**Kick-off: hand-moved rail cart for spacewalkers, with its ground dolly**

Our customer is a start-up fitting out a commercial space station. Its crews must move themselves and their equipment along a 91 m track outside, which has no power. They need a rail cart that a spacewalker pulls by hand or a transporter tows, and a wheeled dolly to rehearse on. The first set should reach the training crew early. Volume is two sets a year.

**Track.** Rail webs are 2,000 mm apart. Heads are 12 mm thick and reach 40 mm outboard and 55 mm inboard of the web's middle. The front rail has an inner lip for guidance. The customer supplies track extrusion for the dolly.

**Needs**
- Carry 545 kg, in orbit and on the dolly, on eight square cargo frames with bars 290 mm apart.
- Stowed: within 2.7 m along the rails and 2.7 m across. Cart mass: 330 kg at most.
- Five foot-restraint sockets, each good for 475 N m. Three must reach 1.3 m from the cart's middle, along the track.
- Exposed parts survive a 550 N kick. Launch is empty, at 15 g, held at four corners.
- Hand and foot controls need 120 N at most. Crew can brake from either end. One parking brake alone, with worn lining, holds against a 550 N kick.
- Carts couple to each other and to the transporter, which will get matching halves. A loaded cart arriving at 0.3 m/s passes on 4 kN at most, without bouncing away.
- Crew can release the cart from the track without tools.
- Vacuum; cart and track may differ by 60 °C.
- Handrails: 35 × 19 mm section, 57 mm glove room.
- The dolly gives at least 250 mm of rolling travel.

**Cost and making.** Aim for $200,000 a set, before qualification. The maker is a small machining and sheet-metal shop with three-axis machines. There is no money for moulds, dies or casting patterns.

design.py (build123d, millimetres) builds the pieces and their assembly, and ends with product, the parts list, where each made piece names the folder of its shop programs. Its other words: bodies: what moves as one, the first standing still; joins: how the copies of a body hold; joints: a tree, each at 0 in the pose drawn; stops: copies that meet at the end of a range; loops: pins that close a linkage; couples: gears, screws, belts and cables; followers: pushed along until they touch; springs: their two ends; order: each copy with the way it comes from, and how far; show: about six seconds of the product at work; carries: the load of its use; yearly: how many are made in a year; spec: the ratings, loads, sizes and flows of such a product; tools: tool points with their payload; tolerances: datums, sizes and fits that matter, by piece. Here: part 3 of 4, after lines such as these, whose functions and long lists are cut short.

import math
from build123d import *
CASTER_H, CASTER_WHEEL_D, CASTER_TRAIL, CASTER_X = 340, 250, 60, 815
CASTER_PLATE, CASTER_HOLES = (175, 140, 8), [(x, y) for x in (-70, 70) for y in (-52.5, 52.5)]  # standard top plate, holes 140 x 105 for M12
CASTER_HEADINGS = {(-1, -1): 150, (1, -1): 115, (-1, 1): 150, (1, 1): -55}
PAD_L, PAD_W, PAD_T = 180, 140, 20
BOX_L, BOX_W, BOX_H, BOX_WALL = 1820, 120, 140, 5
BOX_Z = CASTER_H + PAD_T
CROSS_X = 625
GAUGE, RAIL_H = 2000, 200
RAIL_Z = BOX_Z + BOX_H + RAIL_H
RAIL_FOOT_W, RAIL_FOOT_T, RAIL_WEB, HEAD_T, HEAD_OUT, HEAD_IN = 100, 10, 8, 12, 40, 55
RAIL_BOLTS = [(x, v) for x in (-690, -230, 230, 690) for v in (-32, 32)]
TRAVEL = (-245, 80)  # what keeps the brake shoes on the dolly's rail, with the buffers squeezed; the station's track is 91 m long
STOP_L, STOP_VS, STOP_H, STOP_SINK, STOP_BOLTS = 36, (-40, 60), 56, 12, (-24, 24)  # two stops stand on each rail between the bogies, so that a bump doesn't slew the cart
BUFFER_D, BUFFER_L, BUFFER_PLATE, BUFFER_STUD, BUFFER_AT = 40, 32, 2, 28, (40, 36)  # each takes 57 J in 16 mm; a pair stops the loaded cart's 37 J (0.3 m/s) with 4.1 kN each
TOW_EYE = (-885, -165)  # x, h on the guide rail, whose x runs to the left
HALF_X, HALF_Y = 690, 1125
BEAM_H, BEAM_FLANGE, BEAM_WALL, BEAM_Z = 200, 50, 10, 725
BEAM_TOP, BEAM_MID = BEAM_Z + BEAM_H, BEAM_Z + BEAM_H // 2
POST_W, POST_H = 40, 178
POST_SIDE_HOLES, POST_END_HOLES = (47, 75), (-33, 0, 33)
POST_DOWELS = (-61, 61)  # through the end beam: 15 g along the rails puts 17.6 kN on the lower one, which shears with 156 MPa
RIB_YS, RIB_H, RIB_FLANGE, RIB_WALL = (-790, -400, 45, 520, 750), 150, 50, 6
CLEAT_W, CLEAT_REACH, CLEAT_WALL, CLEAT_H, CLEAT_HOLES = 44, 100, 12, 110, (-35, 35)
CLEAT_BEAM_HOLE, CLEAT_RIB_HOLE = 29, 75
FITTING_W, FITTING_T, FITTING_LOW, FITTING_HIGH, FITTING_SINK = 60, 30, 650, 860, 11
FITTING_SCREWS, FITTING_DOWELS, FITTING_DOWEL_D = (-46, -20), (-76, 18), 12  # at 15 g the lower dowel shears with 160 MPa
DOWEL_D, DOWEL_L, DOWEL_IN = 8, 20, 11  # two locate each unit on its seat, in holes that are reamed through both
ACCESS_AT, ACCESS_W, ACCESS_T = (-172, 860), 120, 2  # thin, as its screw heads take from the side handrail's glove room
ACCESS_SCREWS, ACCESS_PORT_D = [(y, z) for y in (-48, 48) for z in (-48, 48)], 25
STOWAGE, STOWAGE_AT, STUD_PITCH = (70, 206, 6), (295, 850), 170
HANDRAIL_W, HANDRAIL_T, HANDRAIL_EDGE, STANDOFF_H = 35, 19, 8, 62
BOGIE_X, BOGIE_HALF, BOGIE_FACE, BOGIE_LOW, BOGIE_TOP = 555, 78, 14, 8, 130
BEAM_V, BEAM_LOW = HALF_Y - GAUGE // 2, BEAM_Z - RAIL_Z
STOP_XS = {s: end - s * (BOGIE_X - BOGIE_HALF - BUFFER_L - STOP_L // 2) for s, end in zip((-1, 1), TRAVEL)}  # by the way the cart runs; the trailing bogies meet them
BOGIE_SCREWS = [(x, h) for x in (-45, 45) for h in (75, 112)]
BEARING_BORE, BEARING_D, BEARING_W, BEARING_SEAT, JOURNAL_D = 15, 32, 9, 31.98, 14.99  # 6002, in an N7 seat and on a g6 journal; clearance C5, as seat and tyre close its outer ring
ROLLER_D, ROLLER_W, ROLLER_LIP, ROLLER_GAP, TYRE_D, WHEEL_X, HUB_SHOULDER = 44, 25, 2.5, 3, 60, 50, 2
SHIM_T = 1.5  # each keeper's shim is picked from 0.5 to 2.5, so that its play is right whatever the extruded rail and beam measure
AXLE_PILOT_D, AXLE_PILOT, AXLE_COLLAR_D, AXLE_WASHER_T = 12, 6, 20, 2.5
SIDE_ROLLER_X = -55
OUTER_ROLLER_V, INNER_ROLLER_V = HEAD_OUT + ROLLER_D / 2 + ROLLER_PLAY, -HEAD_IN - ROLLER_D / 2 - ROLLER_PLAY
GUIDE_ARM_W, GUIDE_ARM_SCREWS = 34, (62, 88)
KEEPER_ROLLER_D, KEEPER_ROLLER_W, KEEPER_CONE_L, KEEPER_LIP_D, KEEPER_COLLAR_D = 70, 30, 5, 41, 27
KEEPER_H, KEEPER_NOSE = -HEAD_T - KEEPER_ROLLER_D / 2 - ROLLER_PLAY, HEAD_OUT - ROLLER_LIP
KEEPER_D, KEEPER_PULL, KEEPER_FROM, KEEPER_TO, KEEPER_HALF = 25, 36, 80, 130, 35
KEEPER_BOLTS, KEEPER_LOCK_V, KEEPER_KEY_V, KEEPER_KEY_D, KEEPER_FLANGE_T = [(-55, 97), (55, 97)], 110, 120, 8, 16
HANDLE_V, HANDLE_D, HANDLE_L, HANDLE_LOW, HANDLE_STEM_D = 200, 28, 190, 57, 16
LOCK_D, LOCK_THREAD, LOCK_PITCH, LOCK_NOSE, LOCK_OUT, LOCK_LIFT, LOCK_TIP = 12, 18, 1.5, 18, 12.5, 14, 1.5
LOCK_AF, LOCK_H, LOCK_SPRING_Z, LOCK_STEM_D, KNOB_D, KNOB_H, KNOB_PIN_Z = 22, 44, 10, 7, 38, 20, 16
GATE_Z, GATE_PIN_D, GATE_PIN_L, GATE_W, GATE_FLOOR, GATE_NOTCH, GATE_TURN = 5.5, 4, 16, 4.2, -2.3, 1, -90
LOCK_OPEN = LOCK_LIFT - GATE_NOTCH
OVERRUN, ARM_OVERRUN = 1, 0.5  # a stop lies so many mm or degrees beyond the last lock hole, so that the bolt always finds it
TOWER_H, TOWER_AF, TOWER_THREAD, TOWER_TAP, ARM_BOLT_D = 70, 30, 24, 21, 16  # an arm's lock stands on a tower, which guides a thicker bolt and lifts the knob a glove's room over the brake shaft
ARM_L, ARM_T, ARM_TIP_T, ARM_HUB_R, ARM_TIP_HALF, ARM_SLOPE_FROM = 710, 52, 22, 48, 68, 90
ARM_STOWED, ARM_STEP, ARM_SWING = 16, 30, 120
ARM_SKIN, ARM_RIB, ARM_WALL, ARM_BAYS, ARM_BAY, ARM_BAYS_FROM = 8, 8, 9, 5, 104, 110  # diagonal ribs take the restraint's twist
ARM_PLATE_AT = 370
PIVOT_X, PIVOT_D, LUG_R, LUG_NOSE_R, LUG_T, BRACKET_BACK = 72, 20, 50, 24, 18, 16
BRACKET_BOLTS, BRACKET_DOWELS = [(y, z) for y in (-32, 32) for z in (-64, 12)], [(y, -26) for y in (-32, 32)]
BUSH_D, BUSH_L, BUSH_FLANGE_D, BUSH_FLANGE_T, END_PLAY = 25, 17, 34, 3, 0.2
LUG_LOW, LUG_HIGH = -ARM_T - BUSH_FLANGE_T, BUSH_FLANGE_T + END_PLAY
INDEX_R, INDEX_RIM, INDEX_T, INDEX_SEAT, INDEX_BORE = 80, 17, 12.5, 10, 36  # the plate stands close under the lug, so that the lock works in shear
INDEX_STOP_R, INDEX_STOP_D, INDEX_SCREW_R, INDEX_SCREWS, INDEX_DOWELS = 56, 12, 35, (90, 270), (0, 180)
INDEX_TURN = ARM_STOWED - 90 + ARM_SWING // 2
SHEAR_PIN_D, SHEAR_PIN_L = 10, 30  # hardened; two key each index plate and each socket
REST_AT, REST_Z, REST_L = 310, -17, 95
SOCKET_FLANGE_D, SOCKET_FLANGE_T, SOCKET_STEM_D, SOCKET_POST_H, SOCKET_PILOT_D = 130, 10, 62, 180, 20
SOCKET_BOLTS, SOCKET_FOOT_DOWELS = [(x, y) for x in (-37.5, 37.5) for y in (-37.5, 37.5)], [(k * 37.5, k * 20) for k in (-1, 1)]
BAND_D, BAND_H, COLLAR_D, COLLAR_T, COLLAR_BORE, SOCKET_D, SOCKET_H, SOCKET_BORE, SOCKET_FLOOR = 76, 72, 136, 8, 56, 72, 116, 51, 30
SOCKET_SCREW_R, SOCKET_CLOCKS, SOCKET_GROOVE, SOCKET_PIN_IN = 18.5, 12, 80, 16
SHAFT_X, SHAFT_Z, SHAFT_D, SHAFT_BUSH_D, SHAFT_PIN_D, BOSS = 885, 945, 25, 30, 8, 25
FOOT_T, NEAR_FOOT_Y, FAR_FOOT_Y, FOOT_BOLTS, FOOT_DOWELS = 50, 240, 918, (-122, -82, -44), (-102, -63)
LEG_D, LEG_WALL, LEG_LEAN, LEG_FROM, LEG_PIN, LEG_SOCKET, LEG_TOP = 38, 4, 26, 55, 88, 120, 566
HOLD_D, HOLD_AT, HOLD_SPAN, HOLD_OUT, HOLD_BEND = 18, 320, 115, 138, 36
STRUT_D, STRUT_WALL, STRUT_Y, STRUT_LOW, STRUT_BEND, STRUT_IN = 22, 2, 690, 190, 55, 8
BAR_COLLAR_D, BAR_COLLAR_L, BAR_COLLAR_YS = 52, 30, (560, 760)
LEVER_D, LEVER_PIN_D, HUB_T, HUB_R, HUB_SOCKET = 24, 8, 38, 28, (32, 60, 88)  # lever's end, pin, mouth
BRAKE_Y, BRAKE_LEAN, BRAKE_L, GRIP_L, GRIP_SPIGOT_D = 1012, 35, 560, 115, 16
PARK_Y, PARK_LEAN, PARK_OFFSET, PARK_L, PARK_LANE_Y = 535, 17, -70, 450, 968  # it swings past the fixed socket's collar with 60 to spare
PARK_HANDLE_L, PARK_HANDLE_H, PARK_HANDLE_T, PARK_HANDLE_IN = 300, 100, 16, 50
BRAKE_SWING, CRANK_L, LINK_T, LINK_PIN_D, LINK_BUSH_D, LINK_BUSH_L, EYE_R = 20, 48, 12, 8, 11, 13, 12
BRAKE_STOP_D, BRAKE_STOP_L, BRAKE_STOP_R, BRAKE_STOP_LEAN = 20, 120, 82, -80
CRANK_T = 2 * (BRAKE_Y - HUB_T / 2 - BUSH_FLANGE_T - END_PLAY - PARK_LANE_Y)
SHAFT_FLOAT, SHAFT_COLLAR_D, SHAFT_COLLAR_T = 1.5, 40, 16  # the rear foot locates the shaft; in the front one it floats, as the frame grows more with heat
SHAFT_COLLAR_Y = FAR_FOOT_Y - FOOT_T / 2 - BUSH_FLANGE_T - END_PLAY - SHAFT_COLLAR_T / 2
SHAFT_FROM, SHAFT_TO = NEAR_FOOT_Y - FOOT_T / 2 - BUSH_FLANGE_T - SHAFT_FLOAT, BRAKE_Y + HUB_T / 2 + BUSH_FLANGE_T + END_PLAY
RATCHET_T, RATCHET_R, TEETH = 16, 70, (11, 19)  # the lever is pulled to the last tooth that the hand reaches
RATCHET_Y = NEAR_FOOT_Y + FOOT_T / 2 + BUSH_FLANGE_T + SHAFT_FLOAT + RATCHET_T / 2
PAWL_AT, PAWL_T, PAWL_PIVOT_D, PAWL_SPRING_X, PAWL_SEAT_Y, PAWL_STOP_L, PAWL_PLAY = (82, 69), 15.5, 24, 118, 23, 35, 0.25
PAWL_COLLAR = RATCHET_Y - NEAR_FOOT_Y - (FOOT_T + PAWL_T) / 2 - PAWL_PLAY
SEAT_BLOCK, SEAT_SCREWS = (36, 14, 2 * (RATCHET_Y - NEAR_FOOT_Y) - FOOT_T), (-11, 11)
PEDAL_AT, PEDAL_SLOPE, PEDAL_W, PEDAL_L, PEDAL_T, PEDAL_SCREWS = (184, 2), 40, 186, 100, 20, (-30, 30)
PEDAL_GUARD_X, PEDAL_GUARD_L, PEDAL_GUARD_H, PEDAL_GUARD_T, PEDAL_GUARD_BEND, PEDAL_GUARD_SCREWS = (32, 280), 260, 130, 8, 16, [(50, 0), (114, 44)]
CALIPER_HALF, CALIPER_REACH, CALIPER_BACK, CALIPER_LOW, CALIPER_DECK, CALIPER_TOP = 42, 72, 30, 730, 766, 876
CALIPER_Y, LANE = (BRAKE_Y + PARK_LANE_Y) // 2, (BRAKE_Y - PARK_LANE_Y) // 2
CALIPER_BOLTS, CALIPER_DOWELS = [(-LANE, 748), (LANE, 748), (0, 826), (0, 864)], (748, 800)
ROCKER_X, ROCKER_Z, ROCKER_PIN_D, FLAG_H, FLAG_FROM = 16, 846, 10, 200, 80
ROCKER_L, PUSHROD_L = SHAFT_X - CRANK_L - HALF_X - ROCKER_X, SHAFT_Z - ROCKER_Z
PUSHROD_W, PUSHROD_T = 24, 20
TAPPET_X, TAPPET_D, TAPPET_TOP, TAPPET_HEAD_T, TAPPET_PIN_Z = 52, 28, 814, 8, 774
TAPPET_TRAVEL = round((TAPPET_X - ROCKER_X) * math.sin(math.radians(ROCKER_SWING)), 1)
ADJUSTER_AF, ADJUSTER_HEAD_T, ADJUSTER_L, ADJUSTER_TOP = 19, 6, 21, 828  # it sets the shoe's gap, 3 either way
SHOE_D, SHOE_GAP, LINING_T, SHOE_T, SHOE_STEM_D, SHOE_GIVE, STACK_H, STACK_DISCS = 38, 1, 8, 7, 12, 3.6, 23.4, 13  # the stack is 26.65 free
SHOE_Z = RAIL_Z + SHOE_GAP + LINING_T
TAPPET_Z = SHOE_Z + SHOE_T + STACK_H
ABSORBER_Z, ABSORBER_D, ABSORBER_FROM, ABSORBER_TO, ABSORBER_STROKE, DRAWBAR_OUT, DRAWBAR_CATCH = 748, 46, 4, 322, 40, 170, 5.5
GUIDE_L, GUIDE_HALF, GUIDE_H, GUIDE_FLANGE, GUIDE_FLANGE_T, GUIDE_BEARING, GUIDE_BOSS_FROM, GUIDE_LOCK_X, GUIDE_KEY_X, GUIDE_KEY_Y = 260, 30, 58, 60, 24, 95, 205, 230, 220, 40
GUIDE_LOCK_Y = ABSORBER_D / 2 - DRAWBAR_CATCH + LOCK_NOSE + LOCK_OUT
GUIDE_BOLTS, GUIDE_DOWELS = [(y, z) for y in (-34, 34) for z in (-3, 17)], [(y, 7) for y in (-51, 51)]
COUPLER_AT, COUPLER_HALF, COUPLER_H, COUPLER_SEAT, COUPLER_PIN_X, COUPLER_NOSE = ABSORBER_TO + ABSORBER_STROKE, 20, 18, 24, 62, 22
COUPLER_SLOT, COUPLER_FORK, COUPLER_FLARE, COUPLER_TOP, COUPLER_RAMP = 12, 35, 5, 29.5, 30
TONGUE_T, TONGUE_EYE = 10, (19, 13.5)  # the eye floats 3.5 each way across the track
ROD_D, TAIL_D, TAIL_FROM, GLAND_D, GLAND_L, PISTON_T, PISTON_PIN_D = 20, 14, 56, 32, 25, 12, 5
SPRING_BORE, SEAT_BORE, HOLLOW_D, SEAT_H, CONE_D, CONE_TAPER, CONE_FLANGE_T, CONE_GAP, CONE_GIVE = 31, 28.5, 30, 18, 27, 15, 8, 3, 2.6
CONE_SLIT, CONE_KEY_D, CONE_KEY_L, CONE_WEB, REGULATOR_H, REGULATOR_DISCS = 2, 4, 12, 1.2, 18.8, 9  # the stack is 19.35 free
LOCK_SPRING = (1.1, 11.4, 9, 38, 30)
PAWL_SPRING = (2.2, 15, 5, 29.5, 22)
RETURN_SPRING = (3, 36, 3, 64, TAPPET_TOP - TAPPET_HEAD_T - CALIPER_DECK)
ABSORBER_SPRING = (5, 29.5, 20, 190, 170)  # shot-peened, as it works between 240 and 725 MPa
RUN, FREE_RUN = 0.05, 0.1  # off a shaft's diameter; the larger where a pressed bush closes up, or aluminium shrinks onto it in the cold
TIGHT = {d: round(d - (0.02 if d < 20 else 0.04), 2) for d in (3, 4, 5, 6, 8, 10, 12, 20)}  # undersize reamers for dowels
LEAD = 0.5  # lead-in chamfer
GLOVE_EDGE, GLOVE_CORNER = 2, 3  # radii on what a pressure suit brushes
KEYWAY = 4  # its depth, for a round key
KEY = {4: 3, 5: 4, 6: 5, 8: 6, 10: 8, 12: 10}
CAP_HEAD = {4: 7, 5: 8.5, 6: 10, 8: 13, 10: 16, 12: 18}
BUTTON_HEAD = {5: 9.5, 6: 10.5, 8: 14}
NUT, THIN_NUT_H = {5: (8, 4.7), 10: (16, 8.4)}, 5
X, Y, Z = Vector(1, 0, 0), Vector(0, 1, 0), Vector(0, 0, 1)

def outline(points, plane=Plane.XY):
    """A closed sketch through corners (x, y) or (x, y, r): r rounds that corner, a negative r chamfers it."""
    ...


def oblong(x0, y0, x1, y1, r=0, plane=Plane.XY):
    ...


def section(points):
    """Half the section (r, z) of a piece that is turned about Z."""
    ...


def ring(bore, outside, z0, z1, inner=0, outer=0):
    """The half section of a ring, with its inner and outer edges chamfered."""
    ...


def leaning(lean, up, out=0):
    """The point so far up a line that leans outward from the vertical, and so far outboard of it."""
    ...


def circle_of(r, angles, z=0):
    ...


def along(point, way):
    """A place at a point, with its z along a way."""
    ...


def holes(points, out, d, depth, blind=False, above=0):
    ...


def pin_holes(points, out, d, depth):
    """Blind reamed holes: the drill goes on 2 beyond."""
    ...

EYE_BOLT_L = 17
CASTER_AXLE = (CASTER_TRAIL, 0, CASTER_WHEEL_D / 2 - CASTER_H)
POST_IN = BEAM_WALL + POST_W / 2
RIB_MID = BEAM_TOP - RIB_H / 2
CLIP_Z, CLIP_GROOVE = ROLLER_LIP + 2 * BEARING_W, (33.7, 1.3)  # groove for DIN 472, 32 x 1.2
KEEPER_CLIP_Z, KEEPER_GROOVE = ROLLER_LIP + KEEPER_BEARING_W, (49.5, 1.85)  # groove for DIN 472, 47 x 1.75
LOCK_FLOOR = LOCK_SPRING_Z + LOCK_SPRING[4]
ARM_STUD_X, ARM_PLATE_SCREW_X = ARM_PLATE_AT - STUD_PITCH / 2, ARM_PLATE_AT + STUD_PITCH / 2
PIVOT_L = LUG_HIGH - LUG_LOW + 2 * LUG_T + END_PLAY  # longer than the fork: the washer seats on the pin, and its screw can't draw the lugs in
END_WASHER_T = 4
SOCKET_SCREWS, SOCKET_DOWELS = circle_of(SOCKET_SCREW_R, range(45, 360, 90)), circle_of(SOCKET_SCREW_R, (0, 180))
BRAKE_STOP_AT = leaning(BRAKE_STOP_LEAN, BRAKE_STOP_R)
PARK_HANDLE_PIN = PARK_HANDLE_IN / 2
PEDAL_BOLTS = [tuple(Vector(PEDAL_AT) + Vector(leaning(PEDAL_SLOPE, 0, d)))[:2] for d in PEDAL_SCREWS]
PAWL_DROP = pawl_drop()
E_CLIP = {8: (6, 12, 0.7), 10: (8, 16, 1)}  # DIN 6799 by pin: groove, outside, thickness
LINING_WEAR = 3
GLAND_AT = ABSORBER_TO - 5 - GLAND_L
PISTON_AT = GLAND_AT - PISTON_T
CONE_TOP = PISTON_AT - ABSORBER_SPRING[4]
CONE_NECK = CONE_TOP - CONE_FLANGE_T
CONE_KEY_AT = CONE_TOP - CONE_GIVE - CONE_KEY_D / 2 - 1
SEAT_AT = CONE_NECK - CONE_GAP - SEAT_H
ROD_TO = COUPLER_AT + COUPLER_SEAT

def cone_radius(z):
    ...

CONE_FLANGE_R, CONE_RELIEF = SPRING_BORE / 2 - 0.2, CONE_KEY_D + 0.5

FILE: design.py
def make_friction_cone():
    """Slit, with a thin web opposite as its hinge, in whose relief the key lies. It runs dry on the rod."""
    tip = CONE_NECK - SEAT_H
    with BuildPart() as cone:
        revolve(section([(TAIL_D / 2, tip, -LEAD), (cone_radius(tip), tip), (CONE_D / 2, CONE_NECK), (CONE_FLANGE_R, CONE_NECK), (CONE_FLANGE_R, CONE_TOP), (TAIL_D / 2, CONE_TOP, -LEAD)]), Axis.Z)
        extrude(oblong(0, -CONE_SLIT / 2, SPRING_BORE, CONE_SLIT / 2), CONE_TOP, mode=Mode.SUBTRACT)
        extrude(oblong(-SPRING_BORE, -CONE_RELIEF / 2, -TAIL_D / 2 - CONE_WEB, CONE_RELIEF / 2), CONE_TOP, mode=Mode.SUBTRACT)
    return cone.part


TAIL_FIT = 0.03


def make_absorber_rod():
    r, tail = (ROD_D - RUN) / 2, (TAIL_D - TAIL_FIT) / 2
    with BuildPart() as rod:
        revolve(section([(0, TAIL_FROM), (tail, TAIL_FROM, -1), (tail, PISTON_AT), (r, PISTON_AT, -1), (r, ROD_TO, -1), (0, ROD_TO)]), Axis.Z)
        holes([(r, 0, PISTON_AT + PISTON_T / 2)], X, PISTON_PIN_D, 2 * r, above=1)
        holes([(r, 0, COUPLER_AT + COUPLER_SEAT / 2)], X, DOWEL_D, 2 * r, above=1)
    return rod.part


def make_piston():
    """Its pin runs on into the tube's slot, and keeps the coupler upright."""
    with BuildPart() as piston:
        revolve(ring(ROD_D, SPRING_BORE - 0.2, 0, PISTON_T, LEAD, LEAD), Axis.Z)
        holes([(SPRING_BORE / 2, 0, PISTON_T / 2)], X, TIGHT[PISTON_PIN_D], SPRING_BORE)
    return piston.part


def make_gland():
    with BuildPart() as gland:
        revolve(ring(ROD_D, GLAND_D - RUN, 0, GLAND_L, LEAD, 0.2), Axis.Z)
    return gland.part


def rod_seat():
    pin_holes([(0, 0, 0)], -X, ROD_D, COUPLER_SEAT + 0.5)
    holes([(COUPLER_SEAT / 2, COUPLER_HALF, 0)], Y, TIGHT[DOWEL_D], 2 * COUPLER_HALF)


COUPLER_L = COUPLER_PIN_X + COUPLER_NOSE


def make_coupler():
    """The active half: a flared fork, whose plunger rides up the eye's ramp and drops into it. Its tips take the push. Its shape is"""
    half, throat = COUPLER_SLOT / 2, COUPLER_L - COUPLER_FLARE / math.tan(math.radians(COUPLER_RAMP))
    cheek = lambda k: [(COUPLER_L, k * (half + COUPLER_FLARE), GLOVE_CORNER), (throat, k * half, GLOVE_CORNER), (COUPLER_FORK, k * half, half - 0.5)]
    with BuildPart() as fork:
        side = [(0, -COUPLER_H, GLOVE_CORNER), (COUPLER_L, -COUPLER_H, GLOVE_CORNER), *cheek(-1), *cheek(1)[::-1], (COUPLER_L, COUPLER_TOP, 4), (COUPLER_FORK, COUPLER_TOP, 10),
                (COUPLER_SEAT - 6, COUPLER_H, 10), (0, COUPLER_H, GLOVE_CORNER)]
        extrude(outline(side, Plane.XZ), COUPLER_HALF, both=True)
        fillet(fork.faces().filter_by(Plane.XZ).edges(), GLOVE_EDGE)
        holes([(COUPLER_PIN_X, 0, COUPLER_TOP)], Z, LOCK_THREAD, COUPLER_TOP)
        rod_seat()
    return fork.part


def make_coupler_eye():
    """The passive half: a ramped tongue with a round nose, and a shoulder for the fork's tips. Its shape is"""
    half, shoulder, slope = TONGUE_T / 2, COUPLER_PIN_X - COUPLER_NOSE, math.tan(math.radians(COUPLER_RAMP))
    tip = GLOVE_CORNER * (1 + math.tan(math.radians(90 - COUPLER_RAMP) / 2)) - half
    nose = [(COUPLER_L, -half, GLOVE_CORNER), (COUPLER_L, tip, GLOVE_CORNER), (COUPLER_L - (half - tip) / slope, half, 10)]
    root = lambda k: [(0, k * COUPLER_H, GLOVE_CORNER), (shoulder, k * COUPLER_H, GLOVE_CORNER), (shoulder, k * half, 5.5)]
    with BuildPart() as eye:
        extrude(outline([*root(-1), *nose, *root(1)[::-1]], Plane.XZ), COUPLER_HALF, both=True)
        fillet(eye.faces().filter_by(Plane.XZ).edges(), GLOVE_EDGE)
        with BuildSketch(), Locations((COUPLER_PIN_X, 0)):
            SlotOverall(*TONGUE_EYE, rotation=90)
        extrude(amount=half, both=True, mode=Mode.SUBTRACT)
        rod_seat()
    return eye.part


# Standard parts


def socket_screw(m, length, head, key, key_depth):
    with BuildPart() as screw:
        revolve(section([(0, -length), (m / 2, -length, -0.5), *head]), Axis.Z)
        with BuildSketch(Plane.XY.offset(head[-1][1])):
            RegularPolygon(key / 2, 6, major_radius=False)
        extrude(amount=-key_depth, mode=Mode.SUBTRACT)
    return screw.part


def cap_screw(m, length):
    return socket_screw(m, length, [(m / 2, 0), (CAP_HEAD[m] / 2, 0), (CAP_HEAD[m] / 2, m, -0.1 * m), (0, m)], KEY[m], 0.55 * m)


def button_screw(m, length):
    r, h = BUTTON_HEAD[m] / 2, 0.55 * m
    return socket_screw(m, length, [(m / 2, 0), (r, 0), (r, 0.15 * h), (0.8 * r, 0.7 * h, 0.3 * r), (0.42 * r, h), (0, h)], 0.6 * m, 0.35 * m)


def flush_screw(m, length):
    return socket_screw(m, length, [(m / 2, -0.62 * m), (1.12 * m, 0), (0, 0)], 0.6 * m, 0.44 * m)


def nut(m, thin=False):
    flats, height = NUT[m][0], THIN_NUT_H if thin else NUT[m][1]
    with BuildPart() as part:
        with BuildSketch():
            RegularPolygon(flats / 2, 6, major_radius=False)
            Circle(m / 2, mode=Mode.SUBTRACT)
        extrude(amount=height)
    return part.part


def plain_ring(bore, outside, height, edge=0):
    with BuildPart() as part:
        revolve(ring(bore, outside, 0, height, 0, edge), Axis.Z)
    return part.part


def dowel(d, length):
    return plain_ring(0, d, length, d / 10)


def pull_dowel(d, length):
    """ISO 8735: a puller screws into its upper end."""
    with BuildPart() as part:
        revolve(ring(0, d, 0, length, 0, d / 10), Axis.Z)
        holes([(0, 0, length)], Z, {8: 5, 12: 6}[d], 10, blind=True)
    return part.part


def open_ring(bore, outside, height, gap):
    with BuildPart() as part:
        revolve(ring(bore, outside, 0, height), Axis.Z)
        extrude(oblong(0, -gap / 2, outside, gap / 2), height, mode=Mode.SUBTRACT)
    return part.part


def e_clip(d):
    groove, outside, t = E_CLIP[d]
    return open_ring(groove, outside, t, 0.85 * groove)


# Where each copy sits, what it moves with, and the order in which it goes on

places, bodies, bought = {}, {"dolly": []}, {}
joins, joints, stops, loops, couples, followers, springs = [], [], [], [], [], [], []
SCREWS = {"Cap screw": "ISO4762", "Button screw": "ISO7380", "Flush screw": "ISO10642"}


def xyz(v):
    return [round(c, 5) + 0.0 for c in Vector(v)]


def up(place):
    return Plane(place).z_dir


def frame(origin, x, z):
    return Plane(origin, x_dir=x, z_dir=z).location


class Group:
    """What is put together by itself: its steps, and the body that its copies move with unless another is named."""

    def __init__(self, name, body):
        self.name, self.body, self.steps = name, body, []

    def put(self, piece, where, way=None, travel=0, body=None):
        names = []
        for place in where if isinstance(where, list) else [where]:
            places.setdefault(piece, []).append(place)
            names.append(f"{piece}-{len(places[piece])}")
        bodies.setdefault(body or self.body, []).extend(names)
        self.steps.append({"put": names[:], **({"from": xyz(way), "travel": travel} if way is not None else {})})
        return names if isinstance(where, list) else names[0]

    def also(self, piece, place, body):
        """A further part of the bought unit that the last step put."""
        name = self.put(piece, place, body=body)
        self.steps.pop()
        self.steps[-1]["put"].append(name)
        return name

    def fit(self, group, way, travel, then=None):
        """then: a second move, on the way out."""
        move = {"path": [xyz(way * travel), xyz(then)]} if then else {"from": xyz(way), "travel": travel}
        self.steps += [{"group": group.name, "steps": group.steps}, {"put": ["@" + group.name], **move}]

    def screw(self, kind, m, length, where, body=None, travel=0):
        piece = f"{kind} M{m}x{length}"
        bought[piece] = f"{SCREWS[kind]} M{m}x{length}"
        return self.put(piece, where, up(where[0] if isinstance(where, list) else where), max(length + 2, travel), body)

    def pin(self, d, length, middle, host, body=None, kind="Dowel"):
        """A dowel, pressed in from the middle's +z side."""
        piece = f"{kind} {d}x{length}"
        bought[piece] = f"ISO2338 {d}x{length}"
        name = self.put(piece, middle * Pos(0, 0, -length / 2), up(middle), length + 2, body)
        joins.append([name, host, "press"])
        return name

    def dowels(self, host, faces):
        """Locating dowels, which stand out of the host's face on the +z side of each place."""
        for face in faces:
            self.pin(DOWEL_D, DOWEL_L, face * Pos(0, 0, DOWEL_L / 2 - DOWEL_IN), host)

    def press(self, piece, place, way, travel, host):
        name = self.put(piece, place, way, travel)
        joins.append([name, host, "press"])
        return name

    def clevis(self, piece, d, grip, head, clip_from, body=None):
        self.put(piece, head, up(head), grip + 5, body)
        seat = frame((head * Pos(0, 0, -grip - END_PLAY - E_CLIP[d][2] - 0.025)).position, -clip_from, up(head))
        self.put(f"E clip {E_CLIP[d][0]}", seat, clip_from, 2 * d, body)


def joint(name, kind, on, at, axis, span=None, **more):
    joints.append({"name": name, "type": kind, "on": on, "moves": name, "at": xyz(at), "axis": xyz(axis), **({"range": span} if span else {}), **more})


def stop(name, *ends):
    stops.extend({"joint": name, "at": at, "between": [a, b]} for at, a, b in ends)


def spring(copy, place, length, fixed, moving):
    springs.append({"copy": copy, "from": [fixed, xyz(place.position)], "to": [moving, xyz(place.position + up(place) * length)]})


def on_side(s, y, z):
    """On the right (1) or left (-1) beam's outer face, with x outward."""
    return Location((s * HALF_X, y, z), (0, 0, 90 - 90 * s))


def facing_beam(s, spots):
    """Places (y, z) on a side beam's outer face, with z toward it."""
    return [along((s * HALF_X, y, z), -s * X) for y, z in spots]


def on_rail(e, x=0):
    """On the front (-1) or rear (1) rail's running face, with y outward."""
    return Location((x, e * GAUGE / 2, RAIL_Z), (0, 0, 90 - 90 * e))


def wheel(group, name, host, tyre=False):
    """A roller on two ball bearings and a hollow axle, on the +z side of host."""
    out, unit = up(host), Group(name, name)
    roller = tread = unit.put("Wheel hub" if tyre else "Roller", host * Pos(0, 0, ROLLER_GAP))
    if tyre:
        tread = unit.press("Tyre", host * Pos(0, 0, ROLLER_GAP + HUB_SHOULDER), out, ROLLER_W + 2, roller)
    for k in range(2):
        seat = host * Pos(0, 0, ROLLER_GAP + ROLLER_LIP + k * BEARING_W)
        unit.press("Bearing outer ring", seat, out, ROLLER_W, roller)
        unit.also("Bearing inner ring", seat, group.body)
    joins.append([unit.put("Circlip", host * Pos(0, 0, ROLLER_GAP + CLIP_Z), out, 6), roller, "snap"])
    group.put("Axle", host, out, AXLE_PILOT + 2)
    group.fit(unit, out, ROLLER_W + 2)
    end = ROLLER_GAP + CLIP_Z
    group.put("Axle washer", host * Pos(0, 0, end), out, 6)
    group.screw("Button screw", 8, 45, host * Pos(0, 0, end + AXLE_WASHER_T))
    joint(name, "hinge", group.body, (host * Pos(0, 0, ROLLER_GAP + ROLLER_W / 2)).position, out)
    return tread


def lock(group, name, host, body="cart", tower=False):
    """A sprung plunger, screwed into the +z face of host, by itself or on a tower; it is lifted and turned by its knob."""
    out, unit, slide, turn, rise = up(host), Group(name, body), f"{name}.slide", f"{name}.turn", TOWER_H * tower
    if tower:
        unit.put("Lock tower", host)
    host = host * Pos(0, 0, rise)
    sleeve = unit.put("Lock sleeve", host, out if tower else None, LOCK_NOSE + 2)
    seat = host * Pos(0, 0, LOCK_SPRING_Z)
    spring(unit.put("Lock spring", seat, -out, rise + LOCK_NOSE + LOCK_FLOOR + 4), seat, LOCK_SPRING[4], name, body)
    pin = unit.put("Arm lock pin" if tower else "Lock pin", host, -out, rise + LOCK_NOSE + LOCK_H + KNOB_H + 2, name)
    guide = unit.pin(GATE_PIN_D, GATE_PIN_L, host * along((0, (GATE_PIN_L + 1 - LOCK_D) / 2, GATE_Z), Y), pin, name)
    knob = unit.put("Lock knob", host * Pos(0, 0, LOCK_H), out, KNOB_H + 2, name)
    unit.pin(3, 30, host * along((0, 0, LOCK_H + KNOB_PIN_Z), Y), knob, name)
    group.fit(unit, out, LOCK_NOSE + LOCK_OUT + 2)
    joint(name, "turn-slide", body, host.position, out, {"slide": (0, LOCK_LIFT), "turn": (GATE_TURN, 0)}, after={slide: GATE_NOTCH, turn: GATE_TURN})
    stop(slide, (0, knob, sleeve), (LOCK_LIFT, pin, sleeve))
    stop(turn, (GATE_TURN, guide, sleeve), (0, guide, sleeve))
    return pin


def unlocked(name):
    return {f"{name} lock.slide": LOCK_OPEN}

def socket(group, base, host):
    number = len(places.get("Socket", [])) + 1
    group.dowels(host, [base * Pos(x, y, 0) for x, y in SOCKET_FOOT_DOWELS])
    unit, top = Group(f"socket post {number}", group.body), base * Pos(0, 0, SOCKET_POST_H)
    post = unit.put("Socket post", base)
    unit.press("Socket band", base * Pos(0, 0, SOCKET_FLANGE_T), Z, SOCKET_POST_H + 10, post)  # a shrink fit
    for x, y, _ in SOCKET_DOWELS:
        unit.pin(SHEAR_PIN_D, SHEAR_PIN_L, top * Pos(x, y, SHEAR_PIN_L / 2 - SOCKET_PIN_IN), post)
    group.fit(unit, Z, DOWEL_L)
    group.screw("Cap screw", 8, 25, [base * Pos(x, y, SOCKET_FLANGE_T) for x, y in SOCKET_BOLTS])
    head = Group(f"socket {number}", group.body)
    name = head.put("Socket", top)
    head.press("Socket collar", top, -Z, COLLAR_T + 2, name)
    group.fit(head, Z, 20)
    group.screw("Cap screw", 8, 45, [top * Pos(x, y, SOCKET_FLOOR) for x, y, _ in SOCKET_SCREWS])
    return name


def build_dolly(dolly):
    beams = [dolly.put("Dolly beam", Pos(0, -GAUGE / 2, BOX_Z + BOX_H / 2))]
    members = dolly.put("Cross member", [Location((s * CROSS_X, 0, BOX_Z + BOX_H / 2), (0, 0, 90)) for s in (-1, 1)], Y, 20)
    beams.append(dolly.put("Dolly beam", Pos(0, GAUGE / 2, BOX_Z + BOX_H / 2), Y, 20))
    joins.extend([member, beam, "weld"] for member in members for beam in beams)  # TIG fillets
    for s, e in CASTER_HEADINGS:
        joins.append([dolly.put("Caster pad", Pos(s * CASTER_X, e * GAUGE / 2, CASTER_H), -Z, 20), beams[e > 0], "weld"])
        joins.append([dolly.put("End plate", frame((s * BOX_L / 2, e * GAUGE / 2, BOX_Z + BOX_H / 2), Y, s * X), s * X, 20), beams[e > 0], "weld"])
    for k, ((s, e), heading) in enumerate(CASTER_HEADINGS.items(), 1):
        top = Pos(s * CASTER_X, e * GAUGE / 2, CASTER_H)
        fork = top * Rot(0, 0, heading)
        axle = fork * along(CASTER_AXLE, Y)
        dolly.put("Caster plate", top, -Z, 10)
        dolly.also("Caster fork", fork, f"caster swivel {k}")
        dolly.also("Caster wheel", axle, f"caster wheel {k}")
        for side in (-1, 1):  # from the side, above the wheel
            screws = dolly.screw("Cap screw", 12, 25, [top * along((x, y, -CASTER_PLATE[2]), -Z) for x, y in CASTER_HOLES if side * y > 0])
            dolly.steps[-1] = {"put": screws, "path": [xyz(-30 * Z), xyz(side * PAD_W * Y)]}
        joint(f"caster swivel {k}", "hinge", "dolly", top.position, Z)
        joint(f"caster wheel {k}", "hinge", f"caster swivel {k}", axle.position, up(axle))
    rails = {}
    for e, piece in ((-1, "Guide rail"), (1, "Flat rail")):
        rails[e] = dolly.put(piece, on_rail(e), Z, 20)
        dolly.screw("Cap screw", 10, 30, [on_rail(e) * along((x, v, -RAIL_H - BOX_WALL), -Z) for x, v in RAIL_BOLTS], travel=BOX_H + 30)
        dolly.put("Nut M10", [on_rail(e) * Pos(x, v, RAIL_FOOT_T - RAIL_H) for x, v in RAIL_BOLTS], Z, 24)
    eye = on_rail(-1) * along((TOW_EYE[0], -RAIL_WEB / 2, TOW_EYE[1]), -Y)
    dolly.put("Tow eye", eye, up(eye), EYE_BOLT_L + 2)
    dolly.put("Nut M10", eye * along((0, 0, -RAIL_WEB), -Z), -up(eye), 12)
    buffers = {}
    for e in rails:
        for s, x in STOP_XS.items():
            block = on_rail(e, x)
            dolly.put("Rail stop", block, Z, 10)
            dolly.screw("Cap screw", 10, 70, [block * Pos(0, v, STOP_H - STOP_SINK) for v in STOP_BOLTS])
            dolly.put("Nut M10", [block * along((0, v, -HEAD_T), -Z) for v in STOP_BOLTS], -Z, 16)
            face = block * along((-s * e * STOP_L / 2, *BUFFER_AT), -s * e * X)
            dolly.put("Buffer stud", face, -s * X, BUFFER_STUD + 2)
            buffers[e, s] = dolly.also("Buffer", face, "dolly")
    return rails, buffers


def build_frame(cart):
    inside = HALF_X - BEAM_WALL
    cart.put("Front beam", Location((0, -HALF_Y, BEAM_MID), (0, 0, 90)))
    for s, piece in ((1, "Right beam"), (-1, "Left beam")):
        cart.put(piece, on_side(s, 0, BEAM_MID) * Rot(0, 0, 180), s * X, 20)
    cart.put("Rear beam", Location((0, HALF_Y, BEAM_MID), (0, 0, -90)), Y, 20)
    for s in (-1, 1):
        for e in (-1, 1):
            x, y = s * (HALF_X - POST_IN), e * (HALF_Y - POST_IN)
            post = cart.put("Corner post", frame((x, y, BEAM_MID), s * X, Z), -s * X - e * Y, 70)
            for z in POST_DOWELS:
                cart.pin(FITTING_DOWEL_D, POST_W, along((x, e * (HALF_Y - POST_W / 2), BEAM_MID + z), e * Y), post)
            cart.screw("Cap screw", 8, 25, [along((x, e * HALF_Y, BEAM_MID + z), e * Y) for z in POST_END_HOLES])
            cart.screw("Cap screw", 8, 25, [along((s * HALF_X, y, BEAM_MID + z), s * X) for z in POST_SIDE_HOLES])
            cart.put("Corner fitting", frame((s * HALF_X, y, BEAM_MID), s * Y, s * X), s * X, 10)
            for z in FITTING_DOWELS:
                cart.pin(FITTING_DOWEL_D, 2 * FITTING_T, along((s * HALF_X, y, BEAM_MID + z), s * X), post)
            cart.screw("Cap screw", 10, 45, [along((s * (HALF_X + FITTING_T - FITTING_SINK), y, BEAM_MID + z), s * X) for z in FITTING_SCREWS])
        cart.put("Rib cleat", [frame((s * inside, y, RIB_MID), -s * X, -s * Z) for y in RIB_YS], -s * X, 50)
        cart.screw("Flush screw", 8, 22, [along((s * HALF_X, y + CLEAT_BEAM_HOLE, RIB_MID + z), s * X) for y in RIB_YS for z in CLEAT_HOLES])
    cover = frame((HALF_X, *ACCESS_AT), Y, X)
    cart.put("Access cover", cover, X, 10)
    cart.screw("Button screw", 5, 12, [cover * Pos(y, z, ACCESS_T) for y, z in ACCESS_SCREWS])


INSIDE = BEAM_FLANGE + 30  # so far a screw backs out from between a channel's flanges


def from_inside(cart, s, m, spots):
    """Screws through a side beam's web into what sits on its outer face."""
    cart.screw("Cap screw", m, 25, [along((s * (HALF_X - BEAM_WALL), y, z), -s * X) for y, z in spots], travel=INSIDE)


def build_drawbar(cart, s, side):
    drawbar, absorber, out, place = f"{side} drawbar", f"{side} absorber", s * X, on_side(s, 0, ABSORBER_Z)
    base = place * frame((0, 0, 0), -Y, X)
    at = lambda z: base * Pos(0, 0, z)
    across = lambda x, z: base * along((x, 0, z), X)
    ram, unit = Group(drawbar, drawbar), Group(f"{side} drawbar guide", "cart")
    barrel = ram.put("Absorber tube", base)
    depth = ABSORBER_TO - TAIL_FROM + 2
    ram.put("Regulator stack", at(SEAT_AT) * Rot(180, 0, 0), out, depth)
    ram.put("Cone seat", base, out, depth)
    ram.put("Friction cone", base, out, depth)
    ram.pin(CONE_KEY_D, CONE_KEY_L, base * along(((CONE_KEY_L + 1 - ABSORBER_D) / 2, 0, CONE_KEY_AT), -X), barrel)
    spring(ram.put("Absorber spring", at(CONE_TOP), out, depth), at(CONE_TOP), ABSORBER_SPRING[4], drawbar, absorber)
    piston = ram.put("Piston", at(PISTON_AT), out, ABSORBER_TO - PISTON_AT + 2, absorber)
    ram.put("Absorber rod", base, out, depth, absorber)
    ram.pin(PISTON_PIN_D, 36, across(3, PISTON_AT + PISTON_T / 2), piston, absorber)  # through the tube's slot, with the spring held down
    gland = ram.put("Gland", at(GLAND_AT), out, ROD_TO - GLAND_AT + 2)
    joins.append([ram.put("Circlip", at(GLAND_AT + GLAND_L), out, ROD_TO - GLAND_AT), barrel, "snap"])
    head, nose = Group(f"{side} coupler", absorber), place * Pos(COUPLER_AT, 0, 0)
    coupler = head.put("Coupler" if s > 0 else "Coupler eye", nose)
    if s > 0:
        lock(head, "coupler lock", nose * Pos(COUPLER_PIN_X, 0, COUPLER_TOP), absorber)
    ram.fit(head, out, COUPLER_SEAT + 2)
    ram.pin(DOWEL_D, 36, across(0, COUPLER_AT + COUPLER_SEAT / 2), coupler, absorber)
    guide = unit.put("Absorber guide", place)
    unit.fit(ram, out, GUIDE_L)
    key = unit.pin(DOWEL_D, DOWEL_L, across((ABSORBER_D + DOWEL_L + 1) / 2 - KEYWAY, GUIDE_KEY_X), guide, kind="Pull dowel")
    pin = lock(unit, f"{drawbar} lock", place * along((GUIDE_LOCK_X, GUIDE_LOCK_Y, 0), Y))
    unit.dowels(guide, facing_beam(s, [(y, ABSORBER_Z + z) for y, z in GUIDE_DOWELS]))
    cart.fit(unit, out, DOWEL_L)
    from_inside(cart, s, 10, [(y, ABSORBER_Z + z) for y, z in GUIDE_BOLTS])
    ends = (-OVERRUN, DRAWBAR_OUT + OVERRUN)
    joint(drawbar, "slide", "cart", at(GUIDE_LOCK_X).position, out, ends, after=unlocked(drawbar), holds_by=[pin, barrel])
    stop(drawbar, *((end, barrel, key) for end in ends))
    joint(absorber, "slide", drawbar, at(GLAND_AT).position, -out, (0, ABSORBER_STROKE))
    stop(absorber, (0, piston, gland), (ABSORBER_STROKE, coupler, barrel))


def build_caliper(cart, s, side, rail):
    """Two lanes, the parking brake's and the dynamic brake's: rocker, tappet, spring stack and shoe."""
    unit, base = Group(f"{side} caliper", "cart"), on_side(s, CALIPER_Y, ROCKER_Z)
    caliper = unit.put("Caliper", base)
    for brake, y in ((f"{side} parking", PARK_LANE_Y), (f"{side} dynamic", BRAKE_Y)):
        at = lambda z: on_side(s, y, z) * Pos(TAPPET_X, 0, 0)
        spring(unit.put("Return spring", at(CALIPER_DECK), Z, 10), at(CALIPER_DECK), RETURN_SPRING[4], "cart", f"{brake} tappet")
        tappet = unit.put("Tappet", at(TAPPET_Z), Z, TAPPET_TOP - TAPPET_Z, f"{brake} tappet")
        foot_unit = Group(f"{brake} shoe", f"{brake} shoe")
        shoe = foot_unit.put("Brake shoe", at(SHOE_Z))
        lining = foot_unit.put("Lining", at(SHOE_Z - LINING_T), -Z, 5)
        foot_unit.screw("Flush screw", 5, 12, at(SHOE_Z - LINING_T + LINING_WEAR) * Rot(180, 0, 0))
        spring(foot_unit.put("Disc spring stack", at(SHOE_Z + SHOE_T), Z, 70), at(SHOE_Z + SHOE_T), STACK_H, f"{brake} shoe", f"{brake} tappet")
        unit.fit(foot_unit, -Z, 80)
        pin = unit.pin(5, 26, at(TAPPET_PIN_Z) * Rot(0, 90, 0), tappet, f"{brake} tappet")  # between the spring's coils, with the stack squeezed in a vice
        adjuster = Group(f"{brake} adjuster", f"{brake} tappet")
        screw = adjuster.put("Tappet screw", at(ADJUSTER_TOP - ADJUSTER_HEAD_T))
        adjuster.put("Thin nut M10", at(TAPPET_TOP), -Z, ADJUSTER_L)
        unit.fit(adjuster, Z, ADJUSTER_L)
        pivot, lever = on_side(s, y, ROCKER_Z) * Pos(ROCKER_X, 0, 0) * Rot(90, 0, 0), Group(f"{brake} rocker", f"{brake} rocker")
        rocker = lever.put("Rocker", pivot)
        lever.press("Rocker bush", pivot, Y, LINK_T + 2, rocker)
        lever.press("Link bush", pivot * Pos(ROCKER_L, 0, 0), Y, LINK_BUSH_L + 2, rocker)
        unit.fit(lever, Z, CALIPER_TOP - CALIPER_DECK)
        loops.append({"between": ["cart", f"{brake} rocker"], "at": xyz(pivot.position), "axis": xyz(Y)})
        joint(f"{brake} tappet", "slide", "cart", at(CALIPER_DECK).position, -Z, (0, TAPPET_TRAVEL))
        joint(f"{brake} shoe", "slide", f"{brake} tappet", at(TAPPET_Z).position, Z, (0, SHOE_GIVE))
        followers.extend([{"joint": f"{brake} tappet", "between": [screw, rocker], "toward": -1}, {"joint": f"{brake} shoe", "between": [lining, rail], "toward": -1}])
        stop(f"{brake} shoe", (0, shoe, pin), (SHOE_GIVE, shoe, pin))
    unit.clevis("Rocker pin", ROCKER_PIN_D, 2 * CALIPER_HALF, along((s * (HALF_X + ROCKER_X), CALIPER_Y - CALIPER_HALF, ROCKER_Z), -Y), s * X)
    unit.dowels(caliper, facing_beam(s, [(CALIPER_Y, z) for z in CALIPER_DOWELS]))
    cart.fit(unit, s * X, DOWEL_L)
    from_inside(cart, s, 8, [(CALIPER_Y + y, z) for y, z in CALIPER_BOLTS])


def build_station(cart, s, side):
    park, brake, pedal = f"{side} parking brake", f"{side} dynamic brake", f"{side} pedal"
    spot = lambda y, x=0, z=0: Vector(s * (SHAFT_X + x), y, SHAFT_Z + z)
    flat = lambda y, x=0, z=0: frame(spot(y, x, z), s * X, -s * Y)
    rising = lambda lean: Vector(s * leaning(lean, 1)[0], 0, leaning(lean, 1)[1])
    station = Group(f"{side} station", "cart")

    # The parking lever and the ratchet are pinned to the shaft, which turns in the two feet.
    station.put("Brake shaft", frame(spot(SHAFT_FROM), Z, Y), body=park)
    hub = station.put("Park hub", flat(PARK_Y), -Y, PARK_Y - SHAFT_FROM + HUB_T, park)
    station.pin(SHAFT_PIN_D, 2 * BOSS, along(spot(PARK_Y), -Z), hub, park)
    ratchet = station.put("Ratchet", flat(RATCHET_Y), -Y, RATCHET_Y - SHAFT_FROM + RATCHET_T, park)
    station.pin(SHAFT_PIN_D, 2 * BOSS, along(spot(RATCHET_Y), s * X), ratchet, park)
    collar = station.put("Shaft collar", frame(spot(SHAFT_COLLAR_Y), Z, Y), Y, SHAFT_TO - SHAFT_COLLAR_Y + SHAFT_COLLAR_T, park)
    station.pin(6, SHAFT_COLLAR_D, along(spot(SHAFT_COLLAR_Y), Z), collar, park)
    feet = []
    for piece, y, way in (("Pawl foot", NEAR_FOOT_Y, -Y), ("Rear foot", FAR_FOOT_Y, Y)):
        unit = Group(f"{side} {piece.lower()}", "cart")
        feet.append(unit.put(piece, flat(y)))
        for k in (-1, 1):
            unit.press("Shaft bush", along(spot(y + k * FOOT_T / 2), k * Y), k * Y, BUSH_L + 2, feet[-1])
        unit.dowels(feet[-1], facing_beam(s, [(y, SHAFT_Z + z) for z in FOOT_DOWELS]))
        station.fit(unit, way, 160)
    limit = station.pin(BRAKE_STOP_D, BRAKE_STOP_L, along(spot(BRAKE_Y + (LINK_T - BRAKE_STOP_L) / 2, *BRAKE_STOP_AT), Y), feet[-1])

    def pushrod(name, y, arm):
        """It is hung on its arm, and pinned to the rocker once the station is on the cart."""
        rod, rocker = name.replace("brake", "pushrod"), name.replace("brake", "rocker")
        station.put("Pushrod", flat(y, -CRANK_L, -PUSHROD_L), -Z, 30, rod)
        station.clevis("Link pin", LINK_PIN_D, PUSHROD_W, along(spot(y, -CRANK_L) + Y * PUSHROD_W / 2, Y), Z, rod)
        joint(name, "hinge", "cart", spot(y), -s * Y, (0, BRAKE_SWING), **({"holds_by": [pawl, ratchet]} if name == park else {}))
        stop(name, (0, arm, limit), (BRAKE_SWING, arm, limit))
        joint(rod, "hinge", name, spot(y, -CRANK_L), Y)
        joint(rocker, "hinge", rod, spot(y, -CRANK_L, -PUSHROD_L), Y)
        return rod

    unit = Group(f"{side} crank", park)
    crank = unit.put("Crank", flat(PARK_LANE_Y))
    unit.press("Link bush", flat(PARK_LANE_Y, -CRANK_L), Y, LINK_BUSH_L + 2, crank)
    station.fit(unit, Y, SHAFT_TO - PARK_LANE_Y + CRANK_T)
    station.pin(SHAFT_PIN_D, 2 * BOSS, along(spot(PARK_LANE_Y), Z), crank, park)

    # The sprung pawl drops behind the ratchet's teeth; the pedal on its tail lifts it.
    foot_face = NEAR_FOOT_Y + FOOT_T / 2
    station.put("Spring seat", flat(RATCHET_Y, PAWL_SPRING_X, PAWL_SEAT_Y), Y, 10)
    station.screw("Cap screw", 5, 65, [along(spot(foot_face - FOOT_T, PAWL_SPRING_X + x, PAWL_SEAT_Y - SEAT_BLOCK[1] / 2), -Y) for x in SEAT_SCREWS])
    guide = station.screw("Cap screw", 8, PAWL_STOP_L, along(spot(RATCHET_Y, PAWL_SPRING_X, PAWL_SEAT_Y - SEAT_BLOCK[1]), -Z))
    under = along(spot(RATCHET_Y, PAWL_SPRING_X, PAWL_SEAT_Y), Z)
    spring(station.put("Pawl spring", under, Z, 24), under, PAWL_SPRING[4], "cart", pedal)
    stud = along(spot(foot_face, *PAWL_AT), Y)
    station.put("Pawl sleeve", stud, Y, AXLE_PILOT + 2)
    unit = Group(pedal, pedal)
    pawl = unit.put("Pawl", flat(RATCHET_Y))
    unit.put("Pedal", frame(spot(RATCHET_Y + PAWL_T / 2, *PEDAL_AT), Y.cross(rising(PEDAL_SLOPE)), rising(PEDAL_SLOPE)), Y, 10)
    unit.screw("Cap screw", 8, 30, [along(spot(RATCHET_Y - PAWL_T / 2, *p), -Y) for p in PEDAL_BOLTS])
    station.fit(unit, Y, RATCHET_T + 4)
    end = PAWL_COLLAR + PAWL_T + 2 * PAWL_PLAY
    station.put("End washer", stud * Pos(0, 0, end), Y, 5)
    station.screw("Button screw", 8, 45, stud * Pos(0, 0, end + END_WASHER_T))
    gap = SEAT_BLOCK[1] + PAWL_SPRING[4] - PAWL_STOP_L
    pressed = round(math.degrees(gap / (PAWL_SPRING_X + 4 - PAWL_AT[0])), 1)
    joint(pedal, "hinge", "cart", spot(RATCHET_Y, *PAWL_AT), s * Y, (-round(PAWL_DROP, 1), pressed))
    stop(pedal, (pressed, pawl, guide))
    followers.append({"joint": pedal, "between": [pawl, ratchet], "toward": -1})  # once it has dropped, only a boot on the pedal lifts it

    # The welded tube frame: TIG all round.
    rise, out, unit = rising(LEG_LEAN), rising(LEG_LEAN + 90), Group(f"{side} tube frame", "cart")
    bar = unit.put("Top bar", frame(spot(NEAR_FOOT_Y) + rise * LEG_TOP, -rise, Y))
    for y, way, travel in zip(BAR_COLLAR_YS, (-Y, Y), (BAR_COLLAR_YS[0] - NEAR_FOOT_Y, FAR_FOOT_Y - BAR_COLLAR_YS[1])):
        joins.append([unit.put("Bar collar", along(spot(y) + rise * LEG_TOP, Y), way, travel + LEG_D), bar, "weld"])
    strut = unit.put("Strut", frame(spot(STRUT_Y), Y, Y.cross(rise)), -rise, 20)
    rear = unit.put("Rear leg", frame(spot(FAR_FOOT_Y), -Y, rise), Y, 45)
    front = unit.put("Front leg", frame(spot(NEAR_FOOT_Y), Y, rise), -Y, 45)
    hold = unit.put("Handhold", frame(spot(NEAR_FOOT_Y) + rise * HOLD_AT, out, out.cross(rise)), out, LEG_D + 2)
    guard = unit.put("Guard", frame(spot(STRUT_Y), Y, Y.cross(rise)), out, 30)
    joins.extend([a, b, "weld"] for a, b in ((front, bar), (rear, bar), (strut, bar), (strut, rear), (hold, front), (guard, strut), (guard, rear)))
    station.fit(unit, rise, LEG_SOCKET - LEG_FROM + 2)
    for held, y, way in zip(feet, (NEAR_FOOT_Y, FAR_FOOT_Y), (-Y, Y)):
        station.pin(8, FOOT_T, along(spot(y) + rise * LEG_PIN, way), held)
    station.put("Pedal guard", frame(spot(foot_face - FOOT_T, 0, PAWL_SEAT_Y - SEAT_BLOCK[1] / 2), s * X, s * Z), -Y, 10)
    station.screw("Cap screw", 8, 25, [along(spot(foot_face - FOOT_T - PEDAL_GUARD_T, *p), -Y) for p in PEDAL_GUARD_SCREWS])

    rise, out = rising(PARK_LEAN), rising(PARK_LEAN + 90)
    root = spot(PARK_Y) + out * PARK_OFFSET
    station.put("Park lever", frame(root, Y, rise), rise, 60, park)
    station.pin(LEVER_PIN_D, 36, along(root + rise * HUB_SOCKET[1], Y), hub, park)
    handle = station.put("Park handle", frame(root + rise * (PARK_L - PARK_HANDLE_IN), Y, Y.cross(rise)), rise, PARK_HANDLE_IN + 2, park)
    station.pin(LEVER_PIN_D, 36, along(root + rise * (PARK_L - PARK_HANDLE_PIN), -out), handle, park)
    rods = [(pushrod(park, PARK_LANE_Y, crank), PARK_LANE_Y, -Y)]

    # The dynamic brake's lever turns freely on the shaft's rear end.
    rise, inward = rising(BRAKE_LEAN), rising(BRAKE_LEAN - 90)
    tip, crook, unit = spot(BRAKE_Y) + rise * BRAKE_L, Group(f"{side} brake lever", brake), Group(brake, brake)
    lever = crook.put("Brake lever", frame(spot(BRAKE_Y), inward, rise))
    crook.put("Brake grip", frame(tip, Y, inward), inward, 30)
    crook.pin(5, 22, along(tip, Y), lever)
    hub = unit.put("Brake hub", flat(BRAKE_Y))
    unit.press("Link bush", flat(BRAKE_Y, -CRANK_L), Y, LINK_BUSH_L + 2, hub)
    for k in (-1, 1):
        unit.press("Shaft bush", along(spot(BRAKE_Y + k * HUB_T / 2), k * Y), k * Y, BUSH_L + 2, hub)
    unit.fit(crook, rise, 60)
    unit.pin(LEVER_PIN_D, 36, along(spot(BRAKE_Y) + rise * HUB_SOCKET[1], Y), hub)
    station.fit(unit, Y, 50)
    station.put("End washer", along(spot(SHAFT_TO), Y), Y, 5, park)
    station.screw("Button screw", 8, 20, along(spot(SHAFT_TO + END_WASHER_T), Y), park)
    rods.append((pushrod(brake, BRAKE_Y, hub), BRAKE_Y, Y))

    cart.fit(station, s * X, DOWEL_L - DOWEL_IN + 3, 150 * Z)
    from_inside(cart, s, 10, [(y, SHAFT_Z + z) for y in (NEAR_FOOT_Y, FAR_FOOT_Y) for z in FOOT_BOLTS])
    for rod, y, way in rods:
        cart.clevis("Link pin", LINK_PIN_D, PUSHROD_W, along(spot(y, -CRANK_L, -PUSHROD_L) + way * PUSHROD_W / 2, way), -Z, rod)


def build_swing_arm(cart, side, s, y, height):
    name, base = f"{side} arm", on_side(s, y, height)
    pivot = base * Pos(PIVOT_X, 0, 0)
    own, unit, mount = pivot * Rot(0, 0, 90 - ARM_STOWED), Group(name, name), Group(f"{side} arm bracket", "cart")
    arm = unit.put("Swing arm", own)
    index = own * Pos(0, 0, -INDEX_SEAT) * Rot(0, 0, INDEX_TURN)
    for p in circle_of(INDEX_SCREW_R, INDEX_DOWELS, INDEX_T - 0.5 - SHEAR_PIN_L / 2):
        unit.pin(SHEAR_PIN_D, SHEAR_PIN_L, index * Pos(p), arm)
    plate = unit.put("Index plate", index, Z, INDEX_T + 2)
    unit.screw("Flush screw", 8, 25, [index * Pos(p) for p in circle_of(INDEX_SCREW_R, INDEX_SCREWS, INDEX_T)])
    unit.press("Pivot bush", own, Z, BUSH_L + 2, arm)
    unit.press("Pivot bush", own * along((0, 0, -ARM_T), -Z), -Z, BUSH_L + 2, arm)
    if s > 0:
        unit.put("Stowage plate", own * Location((ARM_PLATE_AT, 0, 0), (0, 0, 90)), Z, 10)
        unit.screw("Button screw", 8, 20, own * Pos(ARM_PLATE_SCREW_X, 0, STOWAGE[2]))
        unit.put("Tether stud", own * Pos(ARM_STUD_X, 0, STOWAGE[2]), Z, 10)
        unit.screw("Cap screw", 8, 25, own * along((ARM_STUD_X, 0, -ARM_SKIN), -Z))
    seat = socket(unit, own * Pos(ARM_L, 0, 0), arm)
    bracket = mount.put("Arm bracket", base)
    mount.dowels(bracket, facing_beam(s, [(y + u, height + z) for u, z in BRACKET_DOWELS]))
    mount.fit(unit, s * X, 2 * (INDEX_R + INDEX_RIM))
    top = pivot * Pos(0, 0, LUG_HIGH + LUG_T)
    mount.put("Pivot pin", top, Z, PIVOT_L + 2)
    mount.put("End washer", top * along((0, 0, -PIVOT_L), -Z), -Z, 5)
    mount.screw("Button screw", 8, 20, top * along((0, 0, -PIVOT_L - END_WASHER_T), -Z))
    limit = mount.pin(INDEX_STOP_D, 30, top * Pos(INDEX_STOP_R, 0, -15), bracket, kind="Pull dowel")
    pin = lock(mount, f"{name} lock", top * Pos(INDEX_R, 0, 0), tower=True)
    cart.put("Arm rest", along((s * HALF_X, y + s * REST_AT, height + REST_Z), s * X), s * X, 10)
    from_inside(cart, s, 8, [(y + s * REST_AT, height + REST_Z)])
    cart.fit(mount, s * X, DOWEL_L)
    from_inside(cart, s, 10, [(y + u, height + z) for u, z in BRACKET_BOLTS])
    ends = (-ARM_OVERRUN, ARM_SWING + ARM_OVERRUN)
    joint(name, "hinge", "cart", (pivot * Pos(0, 0, -ARM_T / 2)).position, -Z, ends, after=unlocked(name), holds_by=[pin, plate])
    stop(name, *((end, plate, limit) for end in ends))
    return seat


def build_handrail(cart, piece, feet, out):
    cart.put("Standoff", [along(p, out) for p in feet], out, 10)
    cart.screw("Cap screw", 8, 25, [along(p - out * BEAM_WALL, -out) for p in feet], travel=INSIDE)
    cart.put(piece, frame((feet[0] + feet[1]) / 2 + out * STANDOFF_H, feet[1] - feet[0], out), out, 10)
    cart.screw("Flush screw", 6, 30, [along(p + out * (STANDOFF_H + HANDRAIL_T), out) for p in feet])


def build_bogie(cart, name, e, s, rail, buffer):
    base, unit = on_rail(e, s * BOGIE_X), Group(f"{name} bogie", "cart")
    stop("travel", (TRAVEL[s < 0], unit.put("Bogie body", base), buffer))
    rolling = {f"{name} wheel {k}": wheel(unit, f"{name} wheel {k}", base * along((x, BOGIE_FACE, TYRE_D / 2), -Y), tyre=True) for k, x in enumerate((-WHEEL_X, WHEEL_X), 1)}
    if e < 0:  # only the front rail guides; the rear bogies float across theirs
        unit.put("Guide arm", base, -e * Y, 30)
        unit.screw("Cap screw", 8, 35, [base * along((0, BOGIE_FACE - 20, h), -Y) for h in GUIDE_ARM_SCREWS])
        for which, x, v in (("outer", SIDE_ROLLER_X, OUTER_ROLLER_V), ("inner", 0, INNER_ROLLER_V)):
            wheel(unit, f"{name} {which} roller", base * along((x, v, BOGIE_LOW), -Z))  # it turns only while it touches
    couples.extend({"follows": turns, "drive": "travel", "between": [rail, tread], "friction": True} for turns, tread in rolling.items())
    cart.fit(unit, -e * Y, 45)
    cart.screw("Cap screw", 8, 25, [base * along((x, BEAM_V, h), Y) for x, h in BOGIE_SCREWS])


def build_keeper(shop, name, e, s):
    """The roller under the rail's flange. With the brakes off and its lock resting open, the T-handle pulls it clear, and the lock holds it there."""
    keeper, base = f"{name} keeper", on_rail(e, s * BOGIE_X)
    axis, slide, unit = base * Pos(0, 0, KEEPER_H), Group(f"{name} keeper slide", keeper), Group(keeper, "cart")
    shaft = slide.put("Keeper shaft", axis * frame((0, 0, 0), -X, Y))
    spins, inward = Group(f"{keeper} roller", f"{keeper} roller"), -e * Y
    at = lambda z: axis * along((0, HEAD_OUT - z, 0), -Y)
    roller = spins.put("Keeper roller", at(0))
    spins.press("Keeper bearing outer ring", at(ROLLER_LIP), inward, KEEPER_ROLLER_W, roller)
    spins.also("Keeper bearing inner ring", at(ROLLER_LIP), keeper)
    joins.append([spins.put("Keeper circlip", at(KEEPER_CLIP_Z), inward, 9), roller, "snap"])
    slide.fit(spins, inward, KEEPER_ROLLER_W)
    slide.put("Keeper washer", at(KEEPER_CLIP_Z), inward, 9)
    slide.screw("Button screw", 8, 20, at(KEEPER_CLIP_Z + AXLE_WASHER_T))
    joint(spins.body, "hinge", keeper, at(KEEPER_ROLLER_W / 2).position, inward)
    block = unit.put("Keeper block", axis)
    unit.fit(slide, -e * Y, HANDLE_V + HANDLE_D - KEEPER_FROM)
    key = unit.pin(KEEPER_KEY_D, DOWEL_L, axis * along((0, KEEPER_KEY_V, KEYWAY - (KEEPER_D + DOWEL_L + 1) / 2), -Z), block, kind="Pull dowel")
    handle = unit.put("Keeper handle", axis * Pos(0, HANDLE_V, 0), e * Y, HANDLE_D + 2, keeper)
    unit.pin(6, 26, axis * along((0, HANDLE_V, 0), X), handle, keeper)
    unit.put("Keeper shim", base * Pos(0, 0, BEAM_LOW - SHIM_T), Z, 5)
    shop.fit(unit, e * Y, 130)
    shop.screw("Cap screw", 10, 45, [base * along((x, v, BEAM_LOW - SHIM_T - KEEPER_FLANGE_T), -Z) for x, v in KEEPER_BOLTS], "cart")
    inboard, ends = -s * e, (-OVERRUN, KEEPER_PULL + OVERRUN)
    pin = lock(shop, f"{keeper} lock", axis * along((inboard * KEEPER_HALF, KEEPER_LOCK_V, 0), inboard * X))
    joint(keeper, "slide", "cart", (axis * Pos(0, KEEPER_LOCK_V, 0)).position, e * Y, ends, after=unlocked(keeper), holds_by=[pin, shaft])
    stop(keeper, *((end, shaft, key) for end in ends))
